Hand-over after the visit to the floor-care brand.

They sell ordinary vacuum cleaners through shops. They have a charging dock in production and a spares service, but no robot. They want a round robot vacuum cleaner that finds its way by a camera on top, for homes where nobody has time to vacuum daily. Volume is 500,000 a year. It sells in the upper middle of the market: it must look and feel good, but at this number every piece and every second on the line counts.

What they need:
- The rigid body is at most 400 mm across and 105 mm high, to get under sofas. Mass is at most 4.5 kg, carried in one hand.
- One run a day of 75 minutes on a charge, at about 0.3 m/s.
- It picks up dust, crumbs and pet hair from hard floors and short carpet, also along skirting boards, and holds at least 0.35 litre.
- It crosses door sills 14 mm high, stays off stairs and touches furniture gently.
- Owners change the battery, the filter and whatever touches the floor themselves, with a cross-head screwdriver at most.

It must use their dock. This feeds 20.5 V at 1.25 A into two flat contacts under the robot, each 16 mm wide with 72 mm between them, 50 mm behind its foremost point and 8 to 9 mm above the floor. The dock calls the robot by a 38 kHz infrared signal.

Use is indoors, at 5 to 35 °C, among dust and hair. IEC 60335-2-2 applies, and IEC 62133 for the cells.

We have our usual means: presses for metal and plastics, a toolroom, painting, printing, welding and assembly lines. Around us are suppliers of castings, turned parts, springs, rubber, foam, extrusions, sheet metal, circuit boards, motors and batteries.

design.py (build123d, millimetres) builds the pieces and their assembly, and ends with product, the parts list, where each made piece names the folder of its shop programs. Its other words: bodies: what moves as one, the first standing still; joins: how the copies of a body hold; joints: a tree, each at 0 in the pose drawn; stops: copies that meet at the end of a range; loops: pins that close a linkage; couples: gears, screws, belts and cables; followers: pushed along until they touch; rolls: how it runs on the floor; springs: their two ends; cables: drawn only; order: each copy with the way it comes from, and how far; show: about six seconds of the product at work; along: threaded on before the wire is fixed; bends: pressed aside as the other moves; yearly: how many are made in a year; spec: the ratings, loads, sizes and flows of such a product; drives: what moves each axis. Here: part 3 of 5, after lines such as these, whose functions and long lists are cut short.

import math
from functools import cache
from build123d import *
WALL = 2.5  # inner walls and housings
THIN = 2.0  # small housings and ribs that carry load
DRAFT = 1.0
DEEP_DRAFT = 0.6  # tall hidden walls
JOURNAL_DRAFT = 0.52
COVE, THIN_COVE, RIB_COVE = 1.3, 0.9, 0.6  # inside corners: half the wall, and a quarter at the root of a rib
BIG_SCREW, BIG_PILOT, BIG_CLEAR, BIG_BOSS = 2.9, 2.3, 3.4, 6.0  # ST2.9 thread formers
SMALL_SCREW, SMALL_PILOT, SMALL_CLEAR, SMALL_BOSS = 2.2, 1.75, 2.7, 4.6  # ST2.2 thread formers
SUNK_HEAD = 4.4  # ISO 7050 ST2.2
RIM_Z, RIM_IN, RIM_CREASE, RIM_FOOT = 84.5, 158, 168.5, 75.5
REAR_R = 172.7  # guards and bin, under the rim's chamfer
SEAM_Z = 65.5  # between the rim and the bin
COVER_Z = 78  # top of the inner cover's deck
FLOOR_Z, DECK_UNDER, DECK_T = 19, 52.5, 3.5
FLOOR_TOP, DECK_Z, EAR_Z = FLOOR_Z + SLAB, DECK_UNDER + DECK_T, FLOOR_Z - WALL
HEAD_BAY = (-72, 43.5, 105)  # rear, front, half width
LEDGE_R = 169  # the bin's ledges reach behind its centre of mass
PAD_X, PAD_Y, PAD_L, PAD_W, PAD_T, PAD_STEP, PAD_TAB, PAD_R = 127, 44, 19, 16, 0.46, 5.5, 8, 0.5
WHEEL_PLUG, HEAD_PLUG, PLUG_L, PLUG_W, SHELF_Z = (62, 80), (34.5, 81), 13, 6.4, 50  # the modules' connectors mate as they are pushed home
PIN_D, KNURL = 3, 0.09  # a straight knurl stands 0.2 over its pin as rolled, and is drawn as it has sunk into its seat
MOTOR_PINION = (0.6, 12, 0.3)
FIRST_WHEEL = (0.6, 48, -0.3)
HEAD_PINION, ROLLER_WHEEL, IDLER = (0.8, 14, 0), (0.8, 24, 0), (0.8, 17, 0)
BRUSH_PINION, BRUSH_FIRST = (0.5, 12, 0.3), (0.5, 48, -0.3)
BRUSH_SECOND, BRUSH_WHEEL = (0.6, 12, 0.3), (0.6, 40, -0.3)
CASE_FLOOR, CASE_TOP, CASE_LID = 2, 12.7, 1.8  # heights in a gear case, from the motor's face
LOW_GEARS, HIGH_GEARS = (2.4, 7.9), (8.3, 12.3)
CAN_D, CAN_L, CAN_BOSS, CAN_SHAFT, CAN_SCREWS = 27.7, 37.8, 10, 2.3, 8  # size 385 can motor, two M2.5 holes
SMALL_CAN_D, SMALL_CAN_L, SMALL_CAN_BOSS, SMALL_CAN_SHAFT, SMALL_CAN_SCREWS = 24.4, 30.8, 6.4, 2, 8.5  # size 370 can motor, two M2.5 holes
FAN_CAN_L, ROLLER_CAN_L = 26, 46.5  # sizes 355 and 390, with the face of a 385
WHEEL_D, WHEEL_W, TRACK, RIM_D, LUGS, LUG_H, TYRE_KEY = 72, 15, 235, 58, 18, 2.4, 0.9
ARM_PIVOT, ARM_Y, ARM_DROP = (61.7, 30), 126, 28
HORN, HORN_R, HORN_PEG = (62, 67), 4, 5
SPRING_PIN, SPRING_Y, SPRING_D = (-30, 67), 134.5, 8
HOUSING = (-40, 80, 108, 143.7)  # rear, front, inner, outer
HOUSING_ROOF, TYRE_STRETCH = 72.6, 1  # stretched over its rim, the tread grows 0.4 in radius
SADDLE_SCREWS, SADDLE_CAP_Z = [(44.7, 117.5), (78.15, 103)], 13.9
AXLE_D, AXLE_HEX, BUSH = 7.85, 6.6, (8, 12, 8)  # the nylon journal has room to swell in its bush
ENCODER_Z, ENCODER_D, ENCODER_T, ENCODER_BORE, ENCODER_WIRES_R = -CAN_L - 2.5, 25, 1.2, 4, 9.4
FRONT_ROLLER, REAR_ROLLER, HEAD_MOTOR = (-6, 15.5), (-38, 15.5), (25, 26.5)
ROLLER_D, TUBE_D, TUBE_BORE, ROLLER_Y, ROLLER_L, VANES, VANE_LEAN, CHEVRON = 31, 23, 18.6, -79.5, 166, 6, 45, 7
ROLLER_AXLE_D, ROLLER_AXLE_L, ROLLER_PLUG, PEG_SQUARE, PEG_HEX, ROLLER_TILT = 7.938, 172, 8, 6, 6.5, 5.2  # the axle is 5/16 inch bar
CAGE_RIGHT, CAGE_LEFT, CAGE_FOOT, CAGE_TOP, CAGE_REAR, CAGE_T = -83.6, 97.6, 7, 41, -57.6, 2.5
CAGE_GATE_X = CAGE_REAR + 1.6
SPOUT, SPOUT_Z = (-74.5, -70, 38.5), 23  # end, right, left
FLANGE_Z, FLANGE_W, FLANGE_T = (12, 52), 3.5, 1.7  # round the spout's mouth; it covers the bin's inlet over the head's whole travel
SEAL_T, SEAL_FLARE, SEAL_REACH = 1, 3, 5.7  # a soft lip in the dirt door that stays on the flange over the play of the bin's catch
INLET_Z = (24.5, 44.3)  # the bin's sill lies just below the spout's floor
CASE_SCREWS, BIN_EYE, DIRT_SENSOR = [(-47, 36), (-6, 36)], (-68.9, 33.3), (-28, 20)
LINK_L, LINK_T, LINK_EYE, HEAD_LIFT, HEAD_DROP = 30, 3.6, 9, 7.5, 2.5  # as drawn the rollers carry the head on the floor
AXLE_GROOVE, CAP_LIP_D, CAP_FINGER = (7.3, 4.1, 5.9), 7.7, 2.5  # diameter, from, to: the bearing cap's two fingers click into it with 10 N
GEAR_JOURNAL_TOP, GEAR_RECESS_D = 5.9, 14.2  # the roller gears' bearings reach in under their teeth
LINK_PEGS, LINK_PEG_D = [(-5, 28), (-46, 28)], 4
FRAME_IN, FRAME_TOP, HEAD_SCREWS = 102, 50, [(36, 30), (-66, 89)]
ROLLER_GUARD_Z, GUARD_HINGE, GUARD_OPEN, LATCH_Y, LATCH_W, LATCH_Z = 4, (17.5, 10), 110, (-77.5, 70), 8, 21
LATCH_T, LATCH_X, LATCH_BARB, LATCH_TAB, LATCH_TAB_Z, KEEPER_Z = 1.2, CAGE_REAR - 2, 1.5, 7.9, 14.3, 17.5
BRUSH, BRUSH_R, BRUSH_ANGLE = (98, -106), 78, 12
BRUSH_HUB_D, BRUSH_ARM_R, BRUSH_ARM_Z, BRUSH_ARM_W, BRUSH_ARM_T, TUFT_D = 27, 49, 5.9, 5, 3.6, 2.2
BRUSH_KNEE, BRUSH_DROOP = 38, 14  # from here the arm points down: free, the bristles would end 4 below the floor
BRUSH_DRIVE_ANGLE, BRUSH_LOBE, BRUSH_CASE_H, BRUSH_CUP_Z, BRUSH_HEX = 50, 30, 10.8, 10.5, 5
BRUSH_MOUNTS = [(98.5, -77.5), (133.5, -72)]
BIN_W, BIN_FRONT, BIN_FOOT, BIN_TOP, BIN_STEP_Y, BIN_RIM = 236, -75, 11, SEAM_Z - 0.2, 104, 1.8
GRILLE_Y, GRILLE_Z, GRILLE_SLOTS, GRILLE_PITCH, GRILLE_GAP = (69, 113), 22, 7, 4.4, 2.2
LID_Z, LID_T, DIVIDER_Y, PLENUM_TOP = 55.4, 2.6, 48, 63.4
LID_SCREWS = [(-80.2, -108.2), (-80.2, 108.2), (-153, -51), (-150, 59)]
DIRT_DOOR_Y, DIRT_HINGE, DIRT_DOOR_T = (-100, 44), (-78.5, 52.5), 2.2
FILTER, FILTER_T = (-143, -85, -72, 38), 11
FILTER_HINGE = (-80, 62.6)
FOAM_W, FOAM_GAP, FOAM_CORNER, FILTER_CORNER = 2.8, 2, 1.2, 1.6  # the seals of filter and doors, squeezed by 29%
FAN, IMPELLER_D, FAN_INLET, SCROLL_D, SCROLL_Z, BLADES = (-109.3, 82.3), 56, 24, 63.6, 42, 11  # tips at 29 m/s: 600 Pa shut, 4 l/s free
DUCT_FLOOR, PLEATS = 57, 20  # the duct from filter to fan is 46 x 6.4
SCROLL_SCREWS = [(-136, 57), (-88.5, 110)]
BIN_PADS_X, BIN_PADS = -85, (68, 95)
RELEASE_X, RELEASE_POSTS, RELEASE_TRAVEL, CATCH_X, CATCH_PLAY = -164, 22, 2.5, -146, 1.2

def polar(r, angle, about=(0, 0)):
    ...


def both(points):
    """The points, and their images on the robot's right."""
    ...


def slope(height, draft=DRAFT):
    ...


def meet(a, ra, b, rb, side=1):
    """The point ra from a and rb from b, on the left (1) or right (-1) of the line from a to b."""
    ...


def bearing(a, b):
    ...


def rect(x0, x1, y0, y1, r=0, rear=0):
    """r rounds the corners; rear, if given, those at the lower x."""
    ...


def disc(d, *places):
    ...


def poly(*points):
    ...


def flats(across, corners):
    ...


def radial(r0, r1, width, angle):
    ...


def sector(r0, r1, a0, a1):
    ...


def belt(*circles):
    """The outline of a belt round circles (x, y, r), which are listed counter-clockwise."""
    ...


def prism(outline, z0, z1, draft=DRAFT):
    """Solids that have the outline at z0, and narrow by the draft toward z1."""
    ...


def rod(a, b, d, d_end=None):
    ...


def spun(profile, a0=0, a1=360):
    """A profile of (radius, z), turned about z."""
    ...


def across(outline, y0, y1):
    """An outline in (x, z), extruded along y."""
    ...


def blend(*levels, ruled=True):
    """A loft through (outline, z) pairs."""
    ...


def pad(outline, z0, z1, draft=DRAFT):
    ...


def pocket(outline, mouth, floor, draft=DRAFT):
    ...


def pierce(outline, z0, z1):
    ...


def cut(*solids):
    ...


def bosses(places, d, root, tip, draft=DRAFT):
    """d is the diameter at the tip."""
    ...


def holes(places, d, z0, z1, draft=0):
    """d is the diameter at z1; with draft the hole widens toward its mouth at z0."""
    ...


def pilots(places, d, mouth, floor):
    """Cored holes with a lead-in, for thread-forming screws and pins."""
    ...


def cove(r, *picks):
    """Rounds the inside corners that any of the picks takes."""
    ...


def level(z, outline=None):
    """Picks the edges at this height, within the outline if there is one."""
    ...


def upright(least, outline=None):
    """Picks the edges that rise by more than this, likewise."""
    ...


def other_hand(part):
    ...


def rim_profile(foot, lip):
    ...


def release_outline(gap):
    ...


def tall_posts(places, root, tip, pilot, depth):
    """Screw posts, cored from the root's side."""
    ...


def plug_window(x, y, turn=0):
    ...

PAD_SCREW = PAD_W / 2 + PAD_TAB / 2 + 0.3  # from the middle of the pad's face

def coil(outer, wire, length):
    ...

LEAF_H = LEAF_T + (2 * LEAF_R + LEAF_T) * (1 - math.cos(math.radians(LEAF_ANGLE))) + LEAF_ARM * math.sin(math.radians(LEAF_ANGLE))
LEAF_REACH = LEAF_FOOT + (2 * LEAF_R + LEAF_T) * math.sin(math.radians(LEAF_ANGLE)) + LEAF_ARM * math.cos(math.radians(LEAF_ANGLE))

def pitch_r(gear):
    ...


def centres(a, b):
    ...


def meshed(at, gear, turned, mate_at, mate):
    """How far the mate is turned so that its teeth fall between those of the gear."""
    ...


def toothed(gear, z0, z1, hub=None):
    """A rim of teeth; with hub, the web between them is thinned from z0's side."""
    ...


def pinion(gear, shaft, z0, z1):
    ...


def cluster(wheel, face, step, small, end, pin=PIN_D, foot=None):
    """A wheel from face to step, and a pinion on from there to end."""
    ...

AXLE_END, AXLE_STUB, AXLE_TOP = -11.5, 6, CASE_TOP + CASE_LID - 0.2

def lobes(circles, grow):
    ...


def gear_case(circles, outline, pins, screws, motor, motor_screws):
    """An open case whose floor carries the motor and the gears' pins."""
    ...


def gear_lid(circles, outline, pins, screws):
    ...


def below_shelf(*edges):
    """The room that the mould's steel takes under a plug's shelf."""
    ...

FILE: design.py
@cache
def make_left_saddle_cap():
    """It closes the inner saddle under the motor's can."""
    x, inner = ARM_PIVOT[0], HOUSING[2]
    with BuildPart() as cap:
        pad(belt(*[(*p, 3.2) for p in SADDLE_SCREWS]) + rect(x - 10, x + 10, inner - 2.5, inner + 6.5, 2), EAR_Z, SADDLE_CAP_Z)
        pad(rect(x - 9, x + 9, inner, inner + 2.2), EAR_Z, EAR_Z + 2.5)
        cut(across(disc(CAN_D + 0.3, ARM_PIVOT), inner - 10, inner + 15))
        holes(SADDLE_SCREWS, SMALL_CLEAR, SADDLE_CAP_Z, EAR_Z)
    return cap.part


def make_right_saddle_cap():
    return other_hand(make_left_saddle_cap())


WHEEL_SPRING = (SPRING_D, 1.0, HORN[0] - SPRING_PIN[0] - (HORN_PEG + PIN_D) / 2 - 0.1)


def make_wheel_spring():
    return coil(*WHEEL_SPRING)


WHEEL_MID = TRACK / 2 - ARM_Y  # in the arm's own z


def tyre_keys(side):
    """Ribs on the rim, staggered on its two halves: they carry the torque, and keep the tyre from walking off."""
    return [radial(RIM_D / 2 - 1, RIM_D / 2 + TYRE_KEY, 3, a + 10 + 10 * side) for a in range(0, 360, 40)]


def make_wheel_hub():
    r, h, seat = RIM_D / 2, WHEEL_W / 2, AXLE_END - WHEEL_MID
    with BuildPart() as hub:
        add(spun([(0, seat - 2), (r - 5, seat - 2), (r - WALL - 0.4, -h), (r - 0.15, -h), (r, 0), (r - 0.15, h), (r - WALL, h), (r - WALL - 0.3, seat + 0.5), (0, seat + 0.5)]))
        bosses([(0, 0)], AXLE_HEX + 5, seat, seat + 5.1)
        for side in (1, -1):
            pad(tyre_keys(side), 0, side * h)
        pad([radial(5, r - 1.5, 1.6, a) for a in range(0, 360, 60)], seat, seat + 4.5)
        cove(THIN_COVE, level(seat + 0.5))
        pocket(flats(AXLE_HEX + 0.1, 6), seat + 5.2, seat, DEEP_DRAFT)
        holes([(0, 0)], BIG_CLEAR, -h, seat)
    return hub.part


def make_tyre():
    r, h = WHEEL_D / 2, WHEEL_W / 2
    with BuildPart() as tyre:
        pad(disc(WHEEL_D) - disc(RIM_D - TYRE_STRETCH), -h, h, 0)
        for side, shift in ((1, 0.25), (-1, 0.75)):  # two staggered rows of lugs
            pocket([radial(r - LUG_H, r + 1, 5, (k + shift) * 360 / LUGS) for k in range(LUGS)], side * h, side * 0.6, 2)
            pocket(tyre_keys(side), 0, side * h, -DEEP_DRAFT)
    return tyre.part


# ================================================================ cleaning head
# The gear case is drawn like the right arm.
HEAD_CLUSTER_AT = meet(FRONT_ROLLER, centres(HEAD_PINION, ROLLER_WHEEL), HEAD_MOTOR, centres(MOTOR_PINION, FIRST_WHEEL))
IDLER_RISE = math.sqrt(centres(IDLER, ROLLER_WHEEL) ** 2 - ((FRONT_ROLLER[0] - REAR_ROLLER[0]) / 2 - pitch_r(IDLER)) ** 2)
IDLERS_AT = [((FRONT_ROLLER[0] + REAR_ROLLER[0]) / 2 + s * pitch_r(IDLER), FRONT_ROLLER[1] + IDLER_RISE) for s in (1, -1)]
HEAD_CLUSTER_TURN = meshed(HEAD_MOTOR, MOTOR_PINION, 0, HEAD_CLUSTER_AT, FIRST_WHEEL)
FRONT_TURN = meshed(HEAD_CLUSTER_AT, HEAD_PINION, HEAD_CLUSTER_TURN, FRONT_ROLLER, ROLLER_WHEEL)
IDLER_TURNS = [meshed(FRONT_ROLLER, ROLLER_WHEEL, FRONT_TURN, IDLERS_AT[0], IDLER)]
IDLER_TURNS.append(meshed(IDLERS_AT[0], IDLER, IDLER_TURNS[0], IDLERS_AT[1], IDLER))
REAR_TURN = meshed(IDLERS_AT[1], IDLER, IDLER_TURNS[1], REAR_ROLLER, ROLLER_WHEEL)
HEAD_MOTOR_TURN = bearing(HEAD_MOTOR, HEAD_CLUSTER_AT) - 90
HEAD_MOTOR_SCREWS = [polar(s * CAN_SCREWS, HEAD_MOTOR_TURN, HEAD_MOTOR) for s in (1, -1)]
HEAD_LOBES = [(*REAR_ROLLER, 13), (*FRONT_ROLLER, 13), (*HEAD_CLUSTER_AT, 18.5), (*HEAD_MOTOR, 13.3), (*HEAD_CLUSTER_AT, 18.5), (*IDLERS_AT[1], 11.5)]
HEAD_LID_SCREWS = [(-50.5, 21.5), polar(14.4, -50, HEAD_MOTOR)]
HEAD_PINS = [HEAD_CLUSTER_AT, *IDLERS_AT]
ROLLER_HUB_D = 11


def head_case_outline():
    return lobes(HEAD_LOBES, 0) + disc(SMALL_BOSS + 1, *HEAD_LID_SCREWS)


def make_head_gear_case():
    with BuildPart() as case:
        gear_case(HEAD_LOBES, head_case_outline() + belt((*CASE_SCREWS[0], 3.5), (-42, 24, 6)), HEAD_PINS, HEAD_LID_SCREWS, HEAD_MOTOR, HEAD_MOTOR_SCREWS)
        pilots(HEAD_LID_SCREWS, SMALL_PILOT, CASE_TOP, CASE_FLOOR)
        bosses([FRONT_ROLLER, REAR_ROLLER], ROLLER_HUB_D + 3, 1, -THIN)
        bosses([FRONT_ROLLER, REAR_ROLLER], GEAR_RECESS_D - 0.6, 1, GEAR_JOURNAL_TOP, DEEP_DRAFT)
        pilots([FRONT_ROLLER, REAR_ROLLER], ROLLER_HUB_D + 0.2, GEAR_JOURNAL_TOP, -THIN)
        holes(CASE_SCREWS, SMALL_CLEAR, 0, CASE_FLOOR)
    return case.part


def make_head_gear_cover():
    top = CASE_TOP + CASE_LID
    with BuildPart() as cover:
        gear_lid(HEAD_LOBES, head_case_outline() + disc(LINK_EYE, LINK_PEGS[1]), HEAD_PINS, HEAD_LID_SCREWS)
        bosses(IDLERS_AT, PIN_D + 3, CASE_TOP + 1, LOW_GEARS[1] + 0.3)
        pilots(IDLERS_AT, PIN_D + 0.12, LOW_GEARS[1] + 0.3, top)
        bosses([(x - 4.5, z - 1) for x, z in (FRONT_ROLLER, REAR_ROLLER)], 2.6, CASE_TOP + 1, LOW_GEARS[1] + 0.3)  # they keep the roller gears in
        bosses(LINK_PEGS, LINK_PEG_D, top - 1, top + LINK_T + 0.3, DEEP_DRAFT)
    return cover.part


def make_head_pinion():
    return pinion(MOTOR_PINION, CAN_SHAFT, LOW_GEARS[1] - 1, HIGH_GEARS[1])


def make_head_cluster():
    return cluster(FIRST_WHEEL, HIGH_GEARS[1], HIGH_GEARS[0], HEAD_PINION, LOW_GEARS[0])


def make_idler():
    with BuildPart() as idler:
        toothed(IDLER, *LOW_GEARS)
        pilots([(0, 0)], PIN_D + 0.12, *LOW_GEARS)
    return idler.part


def roller_gear(socket):
    with BuildPart() as gear:
        toothed(ROLLER_WHEEL, LOW_GEARS[1], LOW_GEARS[0])
        pocket(disc(GEAR_RECESS_D), LOW_GEARS[0], GEAR_JOURNAL_TOP + 0.2, DEEP_DRAFT)
        pad(disc(ROLLER_HUB_D), GEAR_JOURNAL_TOP + 0.2, -THIN - 0.3, 0)
        pocket(socket, -THIN - 0.3, LOW_GEARS[1], DEEP_DRAFT)
    return gear.part


def make_front_roller_gear():
    return roller_gear(flats(PEG_SQUARE + 0.1, 4))


def make_rear_roller_gear():
    return roller_gear(flats(PEG_HEX + 0.1, 6))


def cage_section(inset):
    """In (x, z): round the front roller, then up to a flat roof."""
    r, x, foot = ROLLER_D / 2 + 0.8 + CAGE_T - inset, FRONT_ROLLER[0], CAGE_FOOT - inset
    rear = CAGE_REAR + inset * 1.25
    with BuildSketch() as section:
        with BuildLine():
            CenterArc(FRONT_ROLLER, r, 1, 54)
            Polyline(polar(r, 55, FRONT_ROLLER), (x - 10 - inset * 0.3, CAGE_TOP - inset), (rear, CAGE_TOP - inset), (rear + (-0.4 if inset else 0.4), foot), (x + r + 0.15, foot), polar(r, 1, FRONT_ROLLER))
        make_face()
    return section.sketch


def spout_bore():
    _, right, left = SPOUT
    return rect(right + THIN, left - THIN, SPOUT_Z + THIN, CAGE_TOP - CAGE_T, COVE)


def inlet_outline(grow):
    """In (y, z): the bin's inlet, inside its seal."""
    _, right, left = SPOUT
    return rect(right + THIN - 0.3 - grow, left - THIN + 0.3 + grow, INLET_Z[0] - grow, INLET_Z[1] + grow, 1 + grow)


def along_x(outline, x0, x1, draft=0):
    """An outline in (y, z), extruded along x."""
    return [Plane.YZ * s for s in prism(outline, x0, x1, draft)]


KEEPER_X = LATCH_X - LATCH_T - 0.35  # the inner face that a latch's barb hooks over


def latch_keeper(y):
    """A shaft on the cage's rear wall, open below."""
    half = LATCH_W / 2 + 0.45
    outside = prism(rect(KEEPER_X - THIN, CAGE_REAR + 1, y - half - 1.55, y + half + 1.55), CAGE_TOP, KEEPER_Z, DEEP_DRAFT)[0]
    return outside - prism(rect(KEEPER_X, CAGE_REAR + 2, y - half, y + half), KEEPER_Z, CAGE_TOP - CAGE_T, DEEP_DRAFT)[0]


def latch_windows(rear=KEEPER_X - 3):
    return along_x([rect(y - LATCH_W / 2 - 0.3, y + LATCH_W / 2 + 0.3, LATCH_Z, LATCH_Z + 4.5) for y in LATCH_Y], rear, KEEPER_X + 0.5)


def eye_slots():
    return along_x(rect(SPOUT[1] - 0.2, SPOUT[2] + 0.2, BIN_EYE[1] - 1.55, BIN_EYE[1] + 1.55), SPOUT[0] - 0.5, BIN_EYE[0] + 3.5, DEEP_DRAFT)[0]


CAP_KEY = 9


def cage_room(right, left):
    """Round the rollers, between the end walls."""
    with BuildPart() as room:
        add(across(cage_section(CAGE_T), right, left) & prism(rect(-70, 30, right, left), CAGE_FOOT - CAGE_T, CAGE_TOP, DEEP_DRAFT)[0])
        fillet([e for e in room.edges() if e.center().Z > CAGE_FOOT and (abs(e.tangent_at().Y) < 0.5 or e.center().X < REAR_ROLLER[0])], THIN_COVE)
    return room.part


def make_cage():
    right, left = CAGE_RIGHT + THIN, CAGE_LEFT - THIN
    x, z = GUARD_HINGE
    keepers = [latch_keeper(y) for y in LATCH_Y]
    with BuildPart() as cage:
        add(across(cage_section(0), CAGE_RIGHT, CAGE_LEFT))
        add([across(belt((x - 7, z, 3), (x, z, 3)), y0, y1) for y0, y1 in ((CAGE_RIGHT, right), (left, CAGE_LEFT))])  # the guard's hinge lugs
        pad(rect(SPOUT[0] - 1, CAGE_REAR + 1, *SPOUT[1:]), CAGE_TOP, SPOUT_Z, DEEP_DRAFT)
        for end in FLANGE_Z:
            pad(rect(SPOUT[0] - 1, SPOUT[0] + FLANGE_T, SPOUT[1] - FLANGE_W, SPOUT[2] + FLANGE_W), CAGE_TOP, end, DEEP_DRAFT)
        cove(THIN_COVE, level(SPOUT_Z, rect(SPOUT[0], CAGE_REAR + 1, SPOUT[1] + 1, SPOUT[2] - 1)))
        pierce(rect(SPOUT[0] - 2, SPOUT[0], CAGE_RIGHT, CAGE_LEFT), 0, DECK_UNDER)  # the face that the seal wipes is flat
        add(keepers)
        add(across(disc(SMALL_BOSS, CASE_SCREWS[1]) + rect(CASE_SCREWS[1][0] - 2.3, CASE_SCREWS[1][0] + 2.3, 33, CASE_SCREWS[1][1]), CAGE_RIGHT, right + 5))
        cut(cage_room(right, left))
        cut(*along_x(spout_bore(), SPOUT[0] - 0.5, CAGE_REAR + 4, DEEP_DRAFT), *latch_windows())
        # right wall: seats of the gear case; left wall: seats of the bearing caps
        x0, z0 = CASE_SCREWS[0]
        add(across(disc(SMALL_BOSS, (x0, z0)) + poly((x0 - 2.3, z0), (x0 + 2.3, z0), (x0 + 2.4, CAGE_TOP - 1), (x0 - 2.4, CAGE_TOP - 1)), right - 1, right + 4))
        cut(*[rod((px, CAGE_RIGHT, pz), (px, right + 4, pz), SMALL_PILOT) for px, pz in CASE_SCREWS])
        cut(*[rod((px, CAGE_RIGHT, pz), (px, right + 1, pz), ROLLER_HUB_D + 3.3) for px, pz in (FRONT_ROLLER, REAR_ROLLER)])
        pocket([rect(px - CAP_KEY / 2 - 0.2, px + CAP_KEY / 2 + 0.2, left - 1, CAGE_LEFT + 1) for px, _ in (FRONT_ROLLER, REAR_ROLLER)], CAGE_FOOT, FRONT_ROLLER[1] + CAP_KEY / 2 + 0.05, DEEP_DRAFT)
        add([rod((px, left + 1, pz), (px, FRAME_IN - 0.2, pz), LINK_PEG_D + 0.1, LINK_PEG_D) for px, pz in LINK_PEGS])
        cut(*[rod((x, y0, z), (x, y1, z), 2.15) for y0, y1 in ((CAGE_RIGHT, right), (left, CAGE_LEFT))])
        cut(eye_slots())  # the bin-full sensors look across the spout
        bosses([(-35, -72), (-35, 86)], 4, CAGE_TOP - 1, DECK_UNDER - HEAD_LIFT)  # they meet the deck at full lift
    return cage.part


def seal_funnel(grow):
    h = DIRT_DOOR_T / 2
    return blend((inlet_outline(grow), -h), (inlet_outline(grow), h), (inlet_outline(grow + SEAL_FLARE), SEAL_REACH))


def make_spout_seal():
    """Drawn like the dirt door."""
    with BuildPart() as seal:
        add(seal_funnel(SEAL_T))
        cut(seal_funnel(0))
    return seal.part


def make_link():
    with BuildPart() as link:
        pad(disc(LINK_EYE, (0, 0), (LINK_L, 0)) + rect(0, LINK_L, -2.2, 2.2), 0, LINK_T, DEEP_DRAFT)
        pilots([(0, 0)], LINK_PEG_D + 0.25, 0, LINK_T)
        pilots([(LINK_L, 0)], PIN_D, 0, LINK_T)
    return link.part


LINK_RISE, LINK_SWING = (math.degrees(math.asin((HEAD_LIFT + way * HEAD_DROP) / 2 / LINK_L)) for way in (-1, 1))
LINK_PIVOTS = [polar(LINK_L, LINK_RISE, p) for p in LINK_PEGS]


HEAD_SHELF = (HEAD_PLUG[0] - 6, HEAD_BAY[1] - 1.5, HEAD_PLUG[1] - 10, HEAD_PLUG[1] + 10)

def make_head_frame():
    rear, front, half = HEAD_BAY
    outer = half - 0.6
    with BuildPart() as frame:
        ears = [rect(x - 4.5, front - 1.5, s * (y - 5), s * (y + 5), 0, 3) if x > 0 else rect(rear + 2, x + 4.5, s * (y - 4.5), s * (FRAME_IN + 1)) for x, y in HEAD_SCREWS for s in (1, -1)]
        pad(rect(rear, front - 0.7, -outer, outer) - rect(rear - 1, front - 2.8, -FRAME_IN, FRAME_IN), EAR_Z, FRAME_TOP, DEEP_DRAFT)
        pad(rect(rear + 0.5, rear + 3.5, -FRAME_IN - 1, FRAME_IN + 1) + ears, EAR_Z, FLOOR_Z)
        pad([rect(x - 1.2, x + 1.2, s * (FRAME_IN - LINK_T + 0.6), s * (FRAME_IN + 1)) for x, _ in LINK_PEGS for s in (1, -1)], EAR_Z, LINK_PEGS[0][1] - LINK_EYE / 2 - HEAD_DROP, DEEP_DRAFT)  # the links land on these when the robot is lifted
        holes(both(HEAD_SCREWS), BIG_CLEAR, EAR_Z, FLOOR_Z)
        pad(rect(*HEAD_SHELF), SHELF_Z - WALL, SHELF_Z)
        add(across(poly((front - 2.8, EAR_Z), (front - 1.8, EAR_Z), (front - 1.8, SHELF_Z - WALL), (front - 3.2, SHELF_Z - WALL)), 0, half) & below_shelf(*HEAD_SHELF))  # the wall's draft turns round below the shelf
        pierce(plug_window(*HEAD_PLUG, 90), SHELF_Z - WALL, SHELF_Z)
        cut(*[rod((x, s * (FRAME_IN - 1), z), (x, s * half, z), PIN_D + 0.15) for x, z in LINK_PIVOTS for s in (1, -1)])
    return frame.part


KNUCKLES = [(CAGE_RIGHT + THIN + 0.3, CAGE_RIGHT + THIN + 4.3), (CAGE_LEFT - THIN - 4.3, CAGE_LEFT - THIN - 0.3)]
GUARD_REAR = LATCH_X - LATCH_T - 1.8


def gate_relief():
    return prism(disc(4, (CAGE_GATE_X, 0)), CAGE_FOOT, CAGE_FOOT - 0.6)[0]


def make_roller_guard():
    x, z = GUARD_HINGE
    with BuildPart() as guard:
        pad(rect(GUARD_REAR, x - 3.5, CAGE_RIGHT + 0.3, CAGE_LEFT, 0, 3) - rect(REAR_ROLLER[0] - 14.5, FRONT_ROLLER[0] + 14, ROLLER_Y - 1.8, ROLLER_Y + ROLLER_L + 2), CAGE_FOOT, ROLLER_GUARD_Z)
        add([across(poly((8.3, ROLLER_GUARD_Z + 1), (8.4, 2.4), (10.5, 2.4), (x - 3.6, ROLLER_GUARD_Z), (x - 3.6, ROLLER_GUARD_Z + 1)), y - 3, y + 3) for y in range(-66, 80, 23)])  # ramps that keep cords out
        for y0, y1 in KNUCKLES:
            add(across(disc(6, GUARD_HINGE) + poly((x - 5, ROLLER_GUARD_Z), (x - 1, ROLLER_GUARD_Z), polar(3, -30, GUARD_HINGE), polar(3, 170, GUARD_HINGE), (x - 4.4, CAGE_FOOT), (x - 5, CAGE_FOOT)), y0, y1))
        tail = math.degrees(math.acos((FRONT_ROLLER[0] + ROLLER_D / 2 + 0.8 + CAGE_T + 1.55 - x) / 5.5)) - GUARD_OPEN
        add(across(belt((x, z, 2.6), (*polar(5.5, tail, GUARD_HINGE), 1.5)), *KNUCKLES[1]))  # meets the cage when the guard is open
        cut(*[rod((x, y0, z), (x, y1, z), 2) for y0, y1 in KNUCKLES])
        pierce([rect(LATCH_X - LATCH_T + 0.045, LATCH_X - 0.045, y - LATCH_W / 2, y + LATCH_W / 2) for y in LATCH_Y], ROLLER_GUARD_Z, CAGE_FOOT)
        cut(gate_relief())  # clear of the cage's gate
    return guard.part


def make_guard_latch():
    """In (x, z), its face on x = 0. The barb looks backward, so 6 N up or forward on the tab frees it."""
    back, barb, tab = -LATCH_T, -LATCH_T - LATCH_BARB, LATCH_TAB_Z
    with BuildPart() as latch:
        section = poly((0, ROLLER_GUARD_Z), (0, LATCH_Z + 4), (-0.9, LATCH_Z + 4), (barb, LATCH_Z + 0.6), (barb, LATCH_Z + 0.05), (back, LATCH_Z + 0.05),
                       (back, tab + 1.5), (-LATCH_TAB, tab + 1.5), (-LATCH_TAB, tab), (back, tab), (back, ROLLER_GUARD_Z))
        for end in (0, LATCH_W):
            pad(section, LATCH_W / 2, end, DEEP_DRAFT)
    return latch.part


def make_roller_tube():
    """Its own z runs along the roller. The vanes are two opposed helices that meet in the middle."""
    r0, r1 = TUBE_D / 2, ROLLER_D / 2
    lean = math.degrees((r1 - r0) * math.tan(math.radians(VANE_LEAN)) / r1)
    twist = math.degrees(ROLLER_L / 2 * math.tan(math.radians(CHEVRON)) / r1)
    vane = poly(polar(r0 - 0.6, -3.5), polar(r1, lean + 3), polar(r1, lean + 8), polar(r0 - 0.6, 8.5))
    with BuildPart() as tube:
        pad(disc(TUBE_D), 0, ROLLER_L / 2, 0)
        with PolarLocations(0, VANES):
            add(Solid.extrude_linear_with_rotation(vane.face(), (0, 0, 0), (0, 0, ROLLER_L / 2), twist))
        mirror(about=Plane.XY)
        cut(*[rod((0, 0, end), (0, 0, 0), TUBE_BORE, TUBE_BORE - 2 * slope(ROLLER_L / 2, 0.3)) for end in (-ROLLER_L / 2, ROLLER_L / 2)])
    return tube.part


ROLLER_CORE_L = ROLLER_L - 2 * ROLLER_PLUG - 1


def make_roller_core():
    with BuildPart() as core:
        pad(disc(TUBE_BORE) - disc(ROLLER_AXLE_D), -ROLLER_CORE_L / 2, ROLLER_CORE_L / 2, 0)
    return core.part


def make_roller_axle():
    with BuildPart() as axle:
        pad(disc(ROLLER_AXLE_D), 0, ROLLER_AXLE_L, 0)
        pierce(disc(ROLLER_AXLE_D + 1) - disc(AXLE_GROOVE[0]), *AXLE_GROOVE[1:])
    return axle.part


def roller_hub(peg=None):
    """Its flange lies on z = 0 against the tube's end, and the plug points to -z."""
    with BuildPart() as hub:
        pad(disc(TUBE_D), 0, 1.4)
        pad(disc(TUBE_BORE + 0.5), 0, -ROLLER_PLUG, DEEP_DRAFT)
        pocket(disc(TUBE_BORE - 3) - disc(ROLLER_AXLE_D + 3.6), -ROLLER_PLUG, -0.4)
        if peg:
            pad(peg, 1.4, 7.6, ROLLER_TILT)  # tapered, so that the roller swings out
            holes([(0, 0)], 2.2, -1.5, 5.8, DEEP_DRAFT)
        pilots([(0, 0)], ROLLER_AXLE_D - 0.09, -ROLLER_PLUG, -1.5 if peg else 1.4)
    return hub.part


def make_square_drive_hub():
    return roller_hub(flats(PEG_SQUARE, 4))


def make_hex_drive_hub():
    return roller_hub(flats(PEG_HEX, 6))


def make_idle_hub():
    return roller_hub()


def make_bearing_cap():
    """In (x, z) about the roller's axis; its own z points inboard from the cage's left wall."""
    low, wall = CAGE_FOOT - FRONT_ROLLER[1] + 0.05, CAGE_LEFT - THIN - 0.4
    mouth, lip = wall - (ROLLER_Y + ROLLER_L + 1.7), wall - (ROLLER_Y + 1.5 + ROLLER_AXLE_L) + sum(AXLE_GROOVE[1:]) / 2
    bore, half = ROLLER_AXLE_D / 2 + 0.2, CAP_FINGER / 2
    with BuildPart() as cap:
        pad(rect(-8, 8, low, 7, 2, 2), 0, 1.6)
        pad(rect(-CAP_KEY / 2, CAP_KEY / 2, low, CAP_KEY / 2), 0, -2.1)
        bosses([(0, 0)], ROLLER_AXLE_D + 3.5, 1, mouth)
        pilots([(0, 0)], ROLLER_AXLE_D + 0.15, mouth, 0)
        add(spun([(bore, lip - 0.6), (CAP_LIP_D / 2, lip - 0.1), (CAP_LIP_D / 2, lip + 0.1), (bore, lip + 0.5)]) & prism(rect(-8, 8, -half - 0.1, half + 0.1), 0, mouth, 0)[0])
        pocket([rect(-7, 7, s * half, s * (half + 0.9)) for s in (1, -1)], mouth, 1.6)
    return cap.part


# ================================================================ side brush
BRUSH_CLUSTER_AT = polar(centres(BRUSH_SECOND, BRUSH_WHEEL), BRUSH_DRIVE_ANGLE, BRUSH)
BRUSH_MOTOR_AT = polar(centres(BRUSH_PINION, BRUSH_FIRST), BRUSH_DRIVE_ANGLE, BRUSH_CLUSTER_AT)
BRUSH_CLUSTER_TURN = meshed(BRUSH, BRUSH_WHEEL, BRUSH_ANGLE, BRUSH_CLUSTER_AT, BRUSH_SECOND)
BRUSH_PINION_TURN = meshed(BRUSH_CLUSTER_AT, BRUSH_FIRST, BRUSH_CLUSTER_TURN, BRUSH_MOTOR_AT, BRUSH_PINION)
BRUSH_MOTOR_SCREWS = [polar(s * SMALL_CAN_SCREWS, BRUSH_DRIVE_ANGLE + 90, BRUSH_MOTOR_AT) for s in (1, -1)]
BRUSH_LID_SCREWS = [polar(15.2, BRUSH_DRIVE_ANGLE + 20, BRUSH_MOTOR_AT), polar(16.2, BRUSH_DRIVE_ANGLE + 95, BRUSH_CLUSTER_AT)]
BRUSH_FLOOR, BRUSH_LID = EAR_Z + CASE_LID, EAR_Z + BRUSH_CASE_H
BRUSH_GEARS = (BRUSH_FLOOR + 0.45, BRUSH_FLOOR + 5, BRUSH_LID - 0.5)  # foot, step, top
BRUSH_WHEEL_TOP = BRUSH_GEARS[1] - 0.7
BRUSH_SEAT = 6.4  # the end of the hexagon stub
BRUSH_BOARD_Z, BRUSH_BOARD_D, BRUSH_BOARD_BORE, BRUSH_TABS = BRUSH_LID + CASE_LID + SMALL_CAN_L + 1.2, 24, 7, (SMALL_CAN_D * 0.33, 2.8)
BRUSH_PADS = [polar(s * 7.3, 63) for s in (1, -1)]  # on the board, from the motor's axis
BRUSH_LEAVES, BRUSH_LEAF_Z = [(BRUSH_MOTOR_AT[0] + x - LEAF_REACH, BRUSH_MOTOR_AT[1] + y) for x, y in BRUSH_PADS], BRUSH_BOARD_Z + ENCODER_T + LEAF_H
BRUSH_TERMINALS = [polar(s * BRUSH_TABS[0], BRUSH_DRIVE_ANGLE + 90) for s in (1, -1)]


def brush_case_outline(grow, posts=True):
    shape = disc(BRUSH_LOBE + 2 * grow, BRUSH) + belt((*BRUSH_CLUSTER_AT, BRUSH_LOBE / 2 + grow), (*BRUSH_MOTOR_AT, 14 + grow))
    return shape + disc(SMALL_BOSS + 0.6 + 2 * grow, *BRUSH_LID_SCREWS) if posts else shape


def make_brush_case():
    with BuildPart() as case:
        pad(brush_case_outline(0), EAR_Z, BRUSH_LID, DEEP_DRAFT)
        pad([belt((*p, 3.6), (*polar(13, bearing(BRUSH_MOTOR_AT, p), BRUSH_MOTOR_AT), 4)) for p in BRUSH_MOUNTS], EAR_Z, FLOOR_Z)
        pocket(brush_case_outline(-CASE_LID, False), BRUSH_LID, BRUSH_FLOOR, DEEP_DRAFT)
        pad(disc(BRUSH_LOBE - 0.2, BRUSH) - disc(BRUSH_LOBE - 3.4, BRUSH), EAR_Z, BRUSH_CUP_Z)  # the cup that keeps hair off the shaft
        bosses([BRUSH], 10, EAR_Z + 1, BRUSH_CUP_Z + 1)
        cove(THIN_COVE, level(BRUSH_FLOOR), level(EAR_Z, disc(BRUSH_LOBE - 2, BRUSH)))
        pilots([BRUSH], 6.15, BRUSH_FLOOR, BRUSH_CUP_Z + 1)
        pilots([BRUSH_CLUSTER_AT], 2, BRUSH_FLOOR, EAR_Z)
        pilots(BRUSH_LID_SCREWS, SMALL_PILOT, BRUSH_LID, BRUSH_FLOOR)
        holes(BRUSH_MOUNTS, BIG_CLEAR, EAR_Z, FLOOR_Z)
    return case.part


def make_brush_case_lid():
    with BuildPart() as lid:
        pad(brush_case_outline(-0.1), BRUSH_LID, BRUSH_LID + CASE_LID)
        for place, d in ((BRUSH, 4.15), (BRUSH_CLUSTER_AT, 2.12), (BRUSH_MOTOR_AT, SMALL_CAN_BOSS + 0.1)):
            pilots([place], d, BRUSH_LID, BRUSH_LID + CASE_LID)
        holes(BRUSH_MOTOR_SCREWS, 2.8, BRUSH_LID, BRUSH_LID + CASE_LID)
        holes(BRUSH_LID_SCREWS, SMALL_CLEAR, BRUSH_LID, BRUSH_LID + CASE_LID)
    return lid.part


def make_brush_board():
    with BuildPart() as board:
        pad(disc(BRUSH_BOARD_D), 0, ENCODER_T, 0)
        holes([(0, 0)], BRUSH_BOARD_BORE, 0, ENCODER_T)
        holes(BRUSH_TERMINALS, BRUSH_TABS[1], 0, ENCODER_T)
    return board.part


def make_brush_pinion():
    return pinion(BRUSH_PINION, SMALL_CAN_SHAFT, BRUSH_GEARS[2], BRUSH_GEARS[1] - 0.2)


def make_brush_cluster():
    return cluster(BRUSH_FIRST, BRUSH_GEARS[2], BRUSH_GEARS[1], BRUSH_SECOND, BRUSH_GEARS[0], 2)


def make_brush_gear():
    foot = BRUSH_GEARS[0]
    with BuildPart() as gear:
        toothed(BRUSH_WHEEL, foot, BRUSH_WHEEL_TOP, 7.4)
        pad(disc(6.06), foot, BRUSH_CUP_Z + 0.2, JOURNAL_DRAFT)
        pad(flats(BRUSH_HEX, 6), BRUSH_CUP_Z + 0.2, BRUSH_SEAT, DEEP_DRAFT)
        pad(disc(5.4), BRUSH_WHEEL_TOP, BRUSH_LID - 0.2, DEEP_DRAFT)
        pad(disc(4), BRUSH_LID - 0.2, BRUSH_LID + CASE_LID, 0)
        pilots([(0, 0)], SMALL_PILOT, BRUSH_SEAT, BRUSH_SEAT + 7.5)
        holes([(0, 0)], 1.8, BRUSH_LID + CASE_LID, foot, DEEP_DRAFT)
    return gear.part


def arm_root():
    return rect(7, 10, -4, 4) + rect(8, BRUSH_HUB_D / 2 + 1, -BRUSH_ARM_W / 2, BRUSH_ARM_W / 2)


def make_brush_hub():
    r, top, foot = BRUSH_HUB_D / 2, BRUSH_CUP_Z - 0.4, BRUSH_ARM_Z - BRUSH_ARM_T / 2 - 1.3
    with BuildPart() as hub:
        add(spun([(2.6, foot), (r - 2.5, foot), (r - 0.1, foot + 2.5), (r, top), (0, top), (0, BRUSH_SEAT - 1.6), (2.5, BRUSH_SEAT - 1.6)]))
        pocket(flats(BRUSH_HEX + 0.1, 6), top, BRUSH_SEAT, DEEP_DRAFT)
        pocket([arm_root().rotate(Axis.Z, a) for a in (0, 120, 240)], top, foot + 1.3, DEEP_DRAFT)
        pocket([sector(5, r - 1.8, a + 38, a + 82) for a in (0, 120, 240)], top, foot + 2)
        holes([(0, 0)], SMALL_CLEAR, foot, top)
    return hub.part


TUFT_ROOT, BRUSH_TIP = 7, (BRUSH_ARM_R - BRUSH_KNEE) / math.cos(math.radians(BRUSH_DROOP))  # length inside the arm; from the knee to the arm's end
KNEE_PLACE = Pos(BRUSH_KNEE, 0) * Rot(90, 0, 0) * Rot(0, 0, -BRUSH_DROOP)


def make_brush_arm():
    """From its knee: x runs along the tuft, z across the arm."""
    h, mitre = BRUSH_ARM_T / 2, slope(BRUSH_ARM_T / 2, BRUSH_DROOP / 2)
    level = lambda r0, r1: rect(r0 - BRUSH_KNEE, r1 - BRUSH_KNEE, -h, h).rotate(Axis.Z, BRUSH_DROOP)
    root = [polar(s * h, 90 + BRUSH_DROOP, polar(8 - BRUSH_KNEE, BRUSH_DROOP)) for s in (1, -1)]
    with BuildPart() as arm:
        for way in (1, -1):
            pad(poly(root[0], (-mitre, h), (BRUSH_TIP, h), (BRUSH_TIP, -h), (mitre, -h), root[1]), 0, way * (BRUSH_ARM_W / 2 - 0.3))
            pad(level(8, BRUSH_HUB_D / 2 + 1), 0, way * (BRUSH_ARM_W / 2 + 0.1))
            pad(level(6.9, 10.1), 0, way * 4.1)
        cut(rod((BRUSH_TIP - TUFT_ROOT, 0, 0), (BRUSH_TIP + 1, 0, 0), TUFT_D + 0.05))
    return arm.part


def make_bristle_tuft():
    """Straight as bought, and drawn as it lies bent on the floor."""
    on_axis = lambda along: (KNEE_PLACE * Pos(along, 0)).position
    with BuildPart() as tuft:
        add(rod(on_axis(BRUSH_TIP - TUFT_ROOT), on_axis(BRUSH_TIP + 2), TUFT_D))
        for k in range(-4, 5):
            r, layer = 0.35 + 0.01 * k, k % 2
            way = [on_axis(BRUSH_TIP + 1) + (0, 0.17 * k, 0.25 * layer - 0.1), on_axis(BRUSH_TIP + 9) + (0, 0.6 * k, 0.7 * layer),
                   (BRUSH_R - 11, 1.1 * k, r + 0.6 * layer - BRUSH_ARM_Z), (BRUSH_R, 1.7 * k, r - BRUSH_ARM_Z)]
            add(Solid.make_loft([Wire.make_circle(r, Plane(at, x_dir=(0, 1, 0), z_dir=(1, 0, 0))) for at in way], ruled=True))
    return tuft.part


# ================================================================ bin and fan
BIN_R, LID_TOP, BIN_STEP_Z = REAR_R + 0.2, LID_Z + LID_T, FLOOR_TOP + 0.2


def bin_outline(inset, half=BIN_W / 2):
    return disc(2 * (BIN_R - inset)) & rect(-200, BIN_FRONT - inset, -half + inset, half - inset)


def grille_slots():
    """Each slot's roof rises outward, so the air leaves upward."""
    slots, over_step = [], prism(rect(-200, 0, BIN_STEP_Y - WALL, 130) & disc(2 * (BIN_R - 1.6)), 0, BIN_STEP_Z + WALL + 0.5, 0)[0]
    for k in range(GRILLE_SLOTS):
        z = GRILLE_Z + k * GRILLE_PITCH
        ring = spun([(BIN_R - 6, z), (BIN_R + 3, z), (BIN_R + 3, z + GRILLE_GAP + 0.9), (BIN_R - 1, z + GRILLE_GAP + 0.9), (BIN_R - WALL + 0.1, z + GRILLE_GAP), (BIN_R - 6, z + GRILLE_GAP)], 120, 170)
        slots.append((ring & prism(rect(-200, -100, *GRILLE_Y), 0, 90, 0)[0]) - over_step)
    return slots


def make_bin():
    step, (x, z), (y0, y1) = BIN_STEP_Z, DIRT_HINGE, DIRT_DOOR_Y
    narrow = rect(-200, 0, WALL - BIN_STEP_Y, BIN_STEP_Y - WALL)
    with BuildPart() as box:
        pad(bin_outline(0), BIN_TOP, BIN_FOOT, DEEP_DRAFT)
        chamfer(box.edges().group_by(Axis.Z)[0], 1.2)
        room = prism(bin_outline(WALL), BIN_TOP, BIN_FOOT + WALL, DEEP_DRAFT)[0]
        cut(room & prism(rect(-200, 0, -130, 130), step + WALL, 70, 0)[0], room & prism(narrow, step + WALL, BIN_FOOT)[0])
        pocket(disc(2 * (BIN_R - BIN_RIM)) & rect(-200, -60, -130, 130), BIN_TOP, LID_Z, DEEP_DRAFT)  # the lid's seat
        pocket(release_outline(-0.2) & rect(-200, -150, -60, 60), BIN_TOP, SEAM_Z + 0.2 - RELEASE_TRAVEL)
        pad(rect(-200, BIN_FRONT - 1, DIVIDER_Y, DIVIDER_Y + WALL) & disc(2 * (BIN_R - 1.5)), BIN_FOOT + 1, LID_Z, DEEP_DRAFT)
        cove(COVE, level(BIN_FOOT + WALL), level(step + WALL), upright(3 * WALL, disc(2 * (BIN_R - BIN_RIM - 0.2))))
        # the dirt door's opening, jambs and sill
        pad([rect(x - 3.8, BIN_FRONT - 0.8, y, end) for y, end in ((y0, LID_SCREWS[0][1] + 1.4), (y1, DIVIDER_Y + 1.4))], BIN_FOOT + 1, LID_Z, DEEP_DRAFT)
        pocket(rect(x - 1.5, -60, y0 - 0.5, y1 + 0.5), LID_Z, BIN_FOOT + WALL, DEEP_DRAFT)
        pocket(poly((x + 1, y0), (x + 5, y0 - 3), (x + 5, y1 + 3), (x + 1, y1)), LID_Z, BIN_FOOT + WALL, DEEP_DRAFT)  # leads the door's seal in
        pad(rect(x - 3.1, x - DIRT_DOOR_T / 2, y0 - 1, y1 + 1), BIN_FOOT + 1, BIN_FOOT + WALL + 5)
        cove(RIB_COVE, level(BIN_FOOT + WALL, rect(x - 4, x - 2, y0 + 1, y1 - 1)))
        cut(across(disc(3.6, DIRT_HINGE) + poly((x - 1.8, z), (x + 1.8, z), (x + 1.9, 60), (x - 1.9, 60)), y0 - 3.2, y1 + 3.2))
        # steps that ride on the chassis, with a lead-in
        pocket([rect(-200, -60, s * BIN_STEP_Y, s * 130) & disc(2 * (LEDGE_R + 0.8)) for s in (1, -1)], step, BIN_FOOT - 1, -DRAFT)
        cove(THIN_COVE, level(step, rect(-140, BIN_FRONT, -BIN_STEP_Y - 1, BIN_STEP_Y + 1)))
        cut(*[across(poly((BIN_FRONT - 3, step), (BIN_FRONT, step), (BIN_FRONT, step + 1.5)), s * (BIN_STEP_Y + 0.1), s * 130) for s in (1, -1)])
        tall_posts(LID_SCREWS[:2], step, LID_Z, SMALL_PILOT, 9)
        tall_posts(LID_SCREWS[2:], BIN_FOOT, LID_Z, SMALL_PILOT, 9)
        cove(THIN_COVE, level(BIN_FOOT + WALL, disc(2 * BIG_BOSS, *LID_SCREWS[2:])))
        cut(*grille_slots())
    return box.part


DOOR_LEAF = (DIRT_DOOR_Y[0] - 0.45 + FOAM_GAP, DIRT_DOOR_Y[1] + 0.45 - FOAM_GAP, BIN_FOOT + WALL + FOAM_GAP, DIRT_HINGE[1])
DOOR_LEAN = slope(DOOR_LEAF[3] - DOOR_LEAF[2], DEEP_DRAFT)  # its edges follow the jambs' draft
DOOR_SEAL_T, FILTER_SEAL_T, FILTER_DOOR_SEAL_T = 2, 2, 4


def make_dirt_door():
    """In (y, z); its own z is along x, from the hinge."""
    (y0, y1), (right, left, foot, z), h = DIRT_DOOR_Y, DOOR_LEAF, DIRT_DOOR_T / 2
    with BuildPart() as door:
        pad(poly((right + DOOR_LEAN, foot), (left - DOOR_LEAN, foot), (left, z), (right, z)) - inlet_outline(SEAL_T + 0.03), -h, h, 0)
        add(rod((y0 - 2.8, z, 0), (y1 + 2.8, z, 0), 3.4))
    return door.part


def horseshoe(x0, x1, y0, y1, lean=0, c=FILTER_CORNER):
    """The corners of a foam strip round three sides of this rectangle; the side at y1 is open, that at y0 shorter by the lean at each end. c bevels the corners."""
    w, a, b = FOAM_W, x0 + lean, x1 - lean
    return [(a - w, y0 - w + c), (a - w + c, y0 - w), (b + w - c, y0 - w), (b + w, y0 - w + c), (x1 + w, y1), (x1, y1), (b, y0), (a, y0), (x0, y1), (x0 - w, y1)]


DOOR_SEAL = horseshoe(*DOOR_LEAF[:3], DIRT_HINGE[1] - 2, DOOR_LEAN, FOAM_CORNER)
FILTER_BOX = [edge + way * FOAM_GAP for edge, way in zip(FILTER, (1, -1, 1, -1))]
FILTER_SEAL = horseshoe(*FILTER_BOX)[:4] + [(x, FILTER[2] + FILTER[3] - y) for x, y in horseshoe(*FILTER_BOX)[3::-1]]
FILTER_DOOR_SEAL = horseshoe(FILTER_BOX[0] - 0.1, FILTER_BOX[1] + 0.1, FILTER_BOX[2] - 0.1, FILTER[3] - 1.5)


def foam(outline, thickness):
    with BuildPart() as seal:
        pad(outline, 0, thickness, 0)
    return seal.part


def make_dirt_door_seal():
    return foam(poly(*DOOR_SEAL), DOOR_SEAL_T)


def make_filter_door_seal():
    return foam(poly(*FILTER_DOOR_SEAL), FILTER_DOOR_SEAL_T)


def make_filter_seal():
    return foam(poly(*FILTER_SEAL) - rect(*FILTER_BOX), FILTER_SEAL_T)


def plenum(grow, corner=0):
    x0, x1, y0, y1 = FILTER
    return rect(x0 - grow, x1 + grow, y0 - grow, y1 + grow, corner) + rect(x0 - grow, FAN[0] + 12.5 + grow, y1 - 30, FAN[1] + 14 + grow, 0, 20 + grow)


FILTER_LUGS = [(FILTER[2] + 4, FILTER[2] + 8), (FILTER[3] - 8, FILTER[3] - 4)]
RELEASE_PLACES = both([(RELEASE_X, RELEASE_POSTS)])
BIN_PAD_SCREWS = [(BIN_PADS_X, y - PAD_SCREW) for y in BIN_PADS]
FAN_LEAD_HOLES = [(BIN_PADS_X + 5, BIN_PAD_SCREWS[0][1] + k) for k in (0, 6)]


def make_bin_lid():
    x0, x1, y0, y1 = FILTER
    seat, (x, z) = LID_TOP - FILTER_T, FILTER_HINGE
    with BuildPart() as lid:
        pad(disc(2 * (BIN_R - BIN_RIM - 0.3)) & rect(-200, BIN_FRONT - 0.2, -BIN_W / 2, BIN_W / 2), LID_Z, LID_TOP)
        pad(plenum(1.8), LID_TOP, PLENUM_TOP)
        pad(rect(x0 - 1.8, x1 + 1.8, y0 - 1.8, y1 + 1.8), LID_Z, seat - 1.6)
        cove(THIN_COVE, level(LID_Z), level(LID_TOP))
        pocket(plenum(0.1, COVE), PLENUM_TOP, DUCT_FLOOR, DEEP_DRAFT)
        cove(THIN_COVE, level(DUCT_FLOOR))
        pocket(rect(x0 - 0.1, x1 + 0.1, y0 - 0.1, y1 + 0.1, COVE), PLENUM_TOP, seat, DEEP_DRAFT)
        cove(THIN_COVE, level(seat))
        ledge, bay = FOAM_GAP + 2.2, (y1 - y0 - 2 * FOAM_GAP - 2.4) / 3
        pierce([rect(x0 + ledge, x1 - ledge, y0 + ledge + k * bay, y0 + ledge + (k + 1) * bay - 2) for k in range(3)], seat - 1.6, seat)
        holes([FAN], FAN_INLET, LID_Z, LID_TOP)
        holes(FAN_LEAD_HOLES, 2.5, LID_Z, LID_TOP)
        holes(LID_SCREWS, SMALL_CLEAR, LID_Z, LID_TOP)
        # the filter door's lugs and stop; the dirt door's stop, and the lip that keeps its hinge in
        pad([rect(x - 2.8, x + 2.7, *ys) for ys in FILTER_LUGS], LID_TOP, BIN_TOP)
        pad([rect(x1 + 1, x - 2, a + 0.2, b - 0.2) for a, b in FILTER_LUGS], LID_TOP, PLENUM_TOP - 0.2)
        cut(*[rod((x, a - 1, z), (x, b + 1, z), 2) for a, b in FILTER_LUGS])
        pad(rect(x + 2.55, BIN_FRONT - 0.5, -40, 6), LID_TOP, BIN_TOP)
        pad(rect(BIN_FRONT - 1.5, BIN_FRONT - 0.3, -60, 10), LID_Z, DIRT_HINGE[1] + DIRT_DOOR_T / 2)
        pad(rect(DIRT_HINGE[0] - 1.2, DIRT_HINGE[0] + 1.2, DIRT_DOOR_Y[0] - 2.8, DIRT_DOOR_Y[1] + 2.8), LID_Z, DIRT_HINGE[1] + 1.9)
        # the fan's bosses, the contact pads' seats, the release's guides
        bosses(SCROLL_SCREWS, SMALL_BOSS, LID_Z + 1, SCROLL_Z + THIN)
        pilots(SCROLL_SCREWS, SMALL_PILOT, SCROLL_Z + THIN, SCROLL_Z + 9)
        pad([rect(BIN_PADS_X - 8, BIN_PADS_X + 2, y + k - 0.8, y + k + 0.8) for y in BIN_PADS for k in (-4, 4)], LID_TOP, BIN_TOP - PAD_T)
        bosses(BIN_PAD_SCREWS, SMALL_BOSS, LID_Z + 1, BIN_TOP - PAD_STEP - PAD_T)
        pilots(BIN_PAD_SCREWS, SMALL_PILOT, BIN_TOP - PAD_STEP - PAD_T, LID_Z)
        bosses(RELEASE_PLACES, 7.2, LID_Z + 1, RELEASE_LIP)
        cove(THIN_COVE, level(LID_TOP, disc(9, *RELEASE_PLACES)))
        holes(RELEASE_PLACES, 4.55, RELEASE_LIP, LID_Z, DEEP_DRAFT)
        bosses([(RELEASE_X, 0)], 4.2, LID_Z + 1, LID_TOP + 6)
    return lid.part


def make_filter_door():
    x, z = FILTER_HINGE
    x0, x1, y0, y1 = FILTER
    (_, a), (b, _) = FILTER_LUGS
    with BuildPart() as door:
        pad(rect(x0 - 2.5, x1 + 1.8, y0 - 1.8, y1 + 0.7, 0, 2) + rect(x1, x, a + 0.3, b - 0.3) + rect(x0 - 7, x0, -45, -30, 0, 3), PLENUM_TOP, z + 2.6)
        add([rod((x, p, z), (x, q, z), 5.2) for p, q in ((a + 0.3, a + 6), (b - 6, b - 0.3))])
        cut(*[rod((x, p, z), (x, q, z), 2.15) for p, q in ((a, a + 4.6), (b - 4.6, b))])
        pad([rect(x0 + FOAM_GAP + 0.4, x0 + FOAM_GAP + 1.8, y - 8, y + 8) for y in (y0 + 20, y1 - 20)], PLENUM_TOP, LID_TOP + 0.3)  # they hold the filter down
    return door.part


def make_fan_cover():
    with BuildPart() as cover:
        pad(plenum(1.8) & rect(-200, FAN[0] + 14.3, FILTER[3] + 1, 200), PLENUM_TOP, PLENUM_TOP + 1.8)
        pad(plenum(-0.1) & rect(-200, 0, FILTER[3] + 4, 200) - plenum(-1.3), PLENUM_TOP, PLENUM_TOP - 0.8, 0)
    return cover.part


SCROLL_AT = polar(1.2, 145, FAN)  # off centre: the gap round the impeller widens toward the outlet
FAN_MOTOR_SCREWS = [polar(s * CAN_SCREWS, 0, FAN) for s in (1, -1)]


def scroll_outlet():
    return sector(20, 40, 100, 210).moved(Pos(*FAN))


def make_fan_scroll():
    with BuildPart() as scroll:
        pad(disc(SCROLL_D, SCROLL_AT), SCROLL_Z, LID_Z, DEEP_DRAFT)
        pad([belt((*p, 3.2), (*polar(26, bearing(FAN, p), FAN), 5)) for p in SCROLL_SCREWS], SCROLL_Z, SCROLL_Z + THIN)
        pocket(disc(SCROLL_D - 3.2, SCROLL_AT), LID_Z, SCROLL_Z + THIN, DEEP_DRAFT)
        cove(THIN_COVE, level(SCROLL_Z + THIN, disc(SCROLL_D - 2, SCROLL_AT)))
        pocket(scroll_outlet(), LID_Z, SCROLL_Z + THIN, DEEP_DRAFT)
        holes([FAN], CAN_BOSS + 0.1, SCROLL_Z, LID_Z)
        holes(FAN_MOTOR_SCREWS, 2.8, SCROLL_Z, LID_Z)
        holes(SCROLL_SCREWS, SMALL_CLEAR, SCROLL_Z, SCROLL_Z + THIN)
    return scroll.part


IMPELLER_Z = SCROLL_Z + THIN + 2.8


def make_impeller():
    r = IMPELLER_D / 2
    with BuildSketch() as blade:  # almost straight: slanted at the eye, nearer to radial at the tip
        SlotArc(Edge.make_three_point_arc(polar(10.5, 0), polar(18, -20), polar(r - 1, -28)), 1.3)
    with BuildPart() as impeller:
        pad(disc(IMPELLER_D), IMPELLER_Z, IMPELLER_Z + 1.3)
        pad([blade.sketch.rotate(Axis.Z, k * 360 / BLADES) for k in range(BLADES)], IMPELLER_Z + 1.3, LID_Z - 0.7, DEEP_DRAFT)
        add(rod((0, 0, IMPELLER_Z + 1), (0, 0, LID_Z - 3), 7.5, 5.5))
        pilots([(0, 0)], CAN_SHAFT - 0.02, IMPELLER_Z, LID_Z)
    return impeller.part


RELEASE_LIP, RELEASE_UNDER = 72, RIM_Z - WALL - 0.2


def make_bin_release():
    with BuildPart() as release:
        add(spun(rim_profile(SEAM_Z + 0.2, RELEASE_LIP), 160, 200))
        add(prism(release_outline(-0.7), RIM_Z, SEAM_Z, DEEP_DRAFT), mode=Mode.INTERSECT)
        tongue = poly((-RIM_IN - 1, RELEASE_LIP), (CATCH_X + 5, RELEASE_LIP), (CATCH_X + 4.95, RELEASE_LIP + 2.2), (CATCH_X + 1, COVER_Z - 1.1), (CATCH_X + 0.05, COVER_Z - 1.1), (CATCH_X, RELEASE_LIP + WALL), (-RIM_IN - 1, RELEASE_LIP + WALL))
        add(across(tongue, -11, 11) & prism(rect(-170, -130, -10, 10), RELEASE_LIP, RIM_Z)[0])
        bosses(RELEASE_PLACES, 4.3, RELEASE_UNDER + 0.5, LID_Z, DEEP_DRAFT)
        pilots(RELEASE_PLACES, SMALL_PILOT, LID_Z, LID_Z + 8.2)
        bosses([(RELEASE_X, 0)], 4.2, RELEASE_UNDER + 0.5, RELEASE_UNDER - 6)
    return release.part


RELEASE_SPRING = (6.6, 0.6, RELEASE_UNDER - LID_TOP)


def make_release_spring():
    return coil(*RELEASE_SPRING)


# ================================================================ bought parts
def cross_head(profile, top, across_slots, depth):
    with BuildPart() as screw:
        add(spun(profile))
        pierce(rect(-across_slots / 2, across_slots / 2, -0.25, 0.25) + rect(-0.25, 0.25, -across_slots / 2, across_slots / 2), top, top - depth)
    return screw.part


def pan_screw(d, length, head_d, head_h, point_d, point_l):
    profile = [(0, -length), (point_d / 2, -length), (d / 2, point_l - length), (d / 2, 0), (head_d / 2, 0), (head_d / 2, 0.5 * head_h), (head_d / 3, head_h), (0, head_h)]
    return cross_head(profile, head_h, d, 0.6 * head_h)


def make_small_screw(length):
    return pan_screw(SMALL_SCREW, length, 4.2, 1.83, 0.44, 1.76)


def make_switch_screw():
    return pan_screw(2, 10, 3.8, 1.66, 0.4, 1.6)


def make_big_screw():
    return pan_screw(BIG_SCREW, 13, 5.5, 2.41, 0.58, 2.32)


def make_motor_screw():
    return pan_screw(2.5, 4, 5, 2.1, 1.9, 0.3)


SUNK_L = 9.5

def make_sunk_screw():
    r = SMALL_SCREW / 2
    return cross_head([(0, -SUNK_L), (0.2, -SUNK_L), (r, 1.8 - SUNK_L), (r, r - SUNK_HEAD / 2), (SUNK_HEAD / 2, 0), (0, 0)], 0, 2, 0.9)


def knurl(d, z0, z1):
    pad([radial(0.4 * d, (d + KNURL) / 2 - 0.003 * d, 0.1 * d, a) for a in range(0, 360, 30)], z0, z1, 0)


def make_knurled_pin(d, length):
    """The knurl is at the end on z = 0; the rest is a plain journal."""
    with BuildPart() as pin:
        pad(disc(d), 0, length, 0)
        chamfer(pin.edges().filter_by(GeomType.CIRCLE), d / 10)
        knurl(d, d / 10, max(0.75 * d, 1.8))
    return pin.part


def make_washer():
    with BuildPart() as washer:
        pad(disc(6) - disc(2.7), 0, 0.5, 0)
    return washer.part


def make_axle_bush():
    with BuildPart() as bush:
        pad(disc(BUSH[1]) - disc(BUSH[0]), 0, BUSH[2], 0)
        chamfer(bush.edges().filter_by(GeomType.CIRCLE), 0.4)
    return bush.part


def can_motor(d, length, boss, shaft, screws, tabs):
    with BuildPart() as can:
        pad(disc(d), 0, 5.5 - length, 0)
        fillet(can.edges().group_by(Axis.Z)[-1], 0.9)
        pad(disc(d - 1), 5.5 - length, -length, 0)  # end cap
        pad(disc(boss), 1.8, -length - tabs / 2, 0)  # bearings
        pad([rect(s * 0.33 * d - 0.2, s * 0.33 * d + 0.2, -d / 20, d / 20) for s in (1, -1)], -length, -length - tabs, 0)  # terminals
        holes([(0, 0)], shaft + 0.04, 2, -length - tabs)
        holes([(s * screws, 0) for s in (1, -1)], 2.5, 0, -3)
    return can.part


def motor_shaft(d, rear, front, knurled):
    with BuildPart() as shaft:
        pad(disc(d), rear, front, 0)
        chamfer(shaft.edges().filter_by(GeomType.CIRCLE), 0.2)
        knurl(d, front - knurled, front - 0.5)
    return shaft.part


def make_wheel_motor():
    return can_motor(CAN_D, CAN_L, CAN_BOSS, CAN_SHAFT, CAN_SCREWS, 5)


def make_roller_motor():
    return can_motor(CAN_D, ROLLER_CAN_L, CAN_BOSS, CAN_SHAFT, CAN_SCREWS, 5)


def make_brush_motor():
    return can_motor(SMALL_CAN_D, SMALL_CAN_L, SMALL_CAN_BOSS, SMALL_CAN_SHAFT, SMALL_CAN_SCREWS, 4)


def make_fan_motor():
    return can_motor(CAN_D, FAN_CAN_L, CAN_BOSS, CAN_SHAFT, CAN_SCREWS, 1.4)


MAGNET_Z, MAGNET_D, MAGNET_T = ENCODER_Z - ENCODER_T - 2.2, 13, 2.5
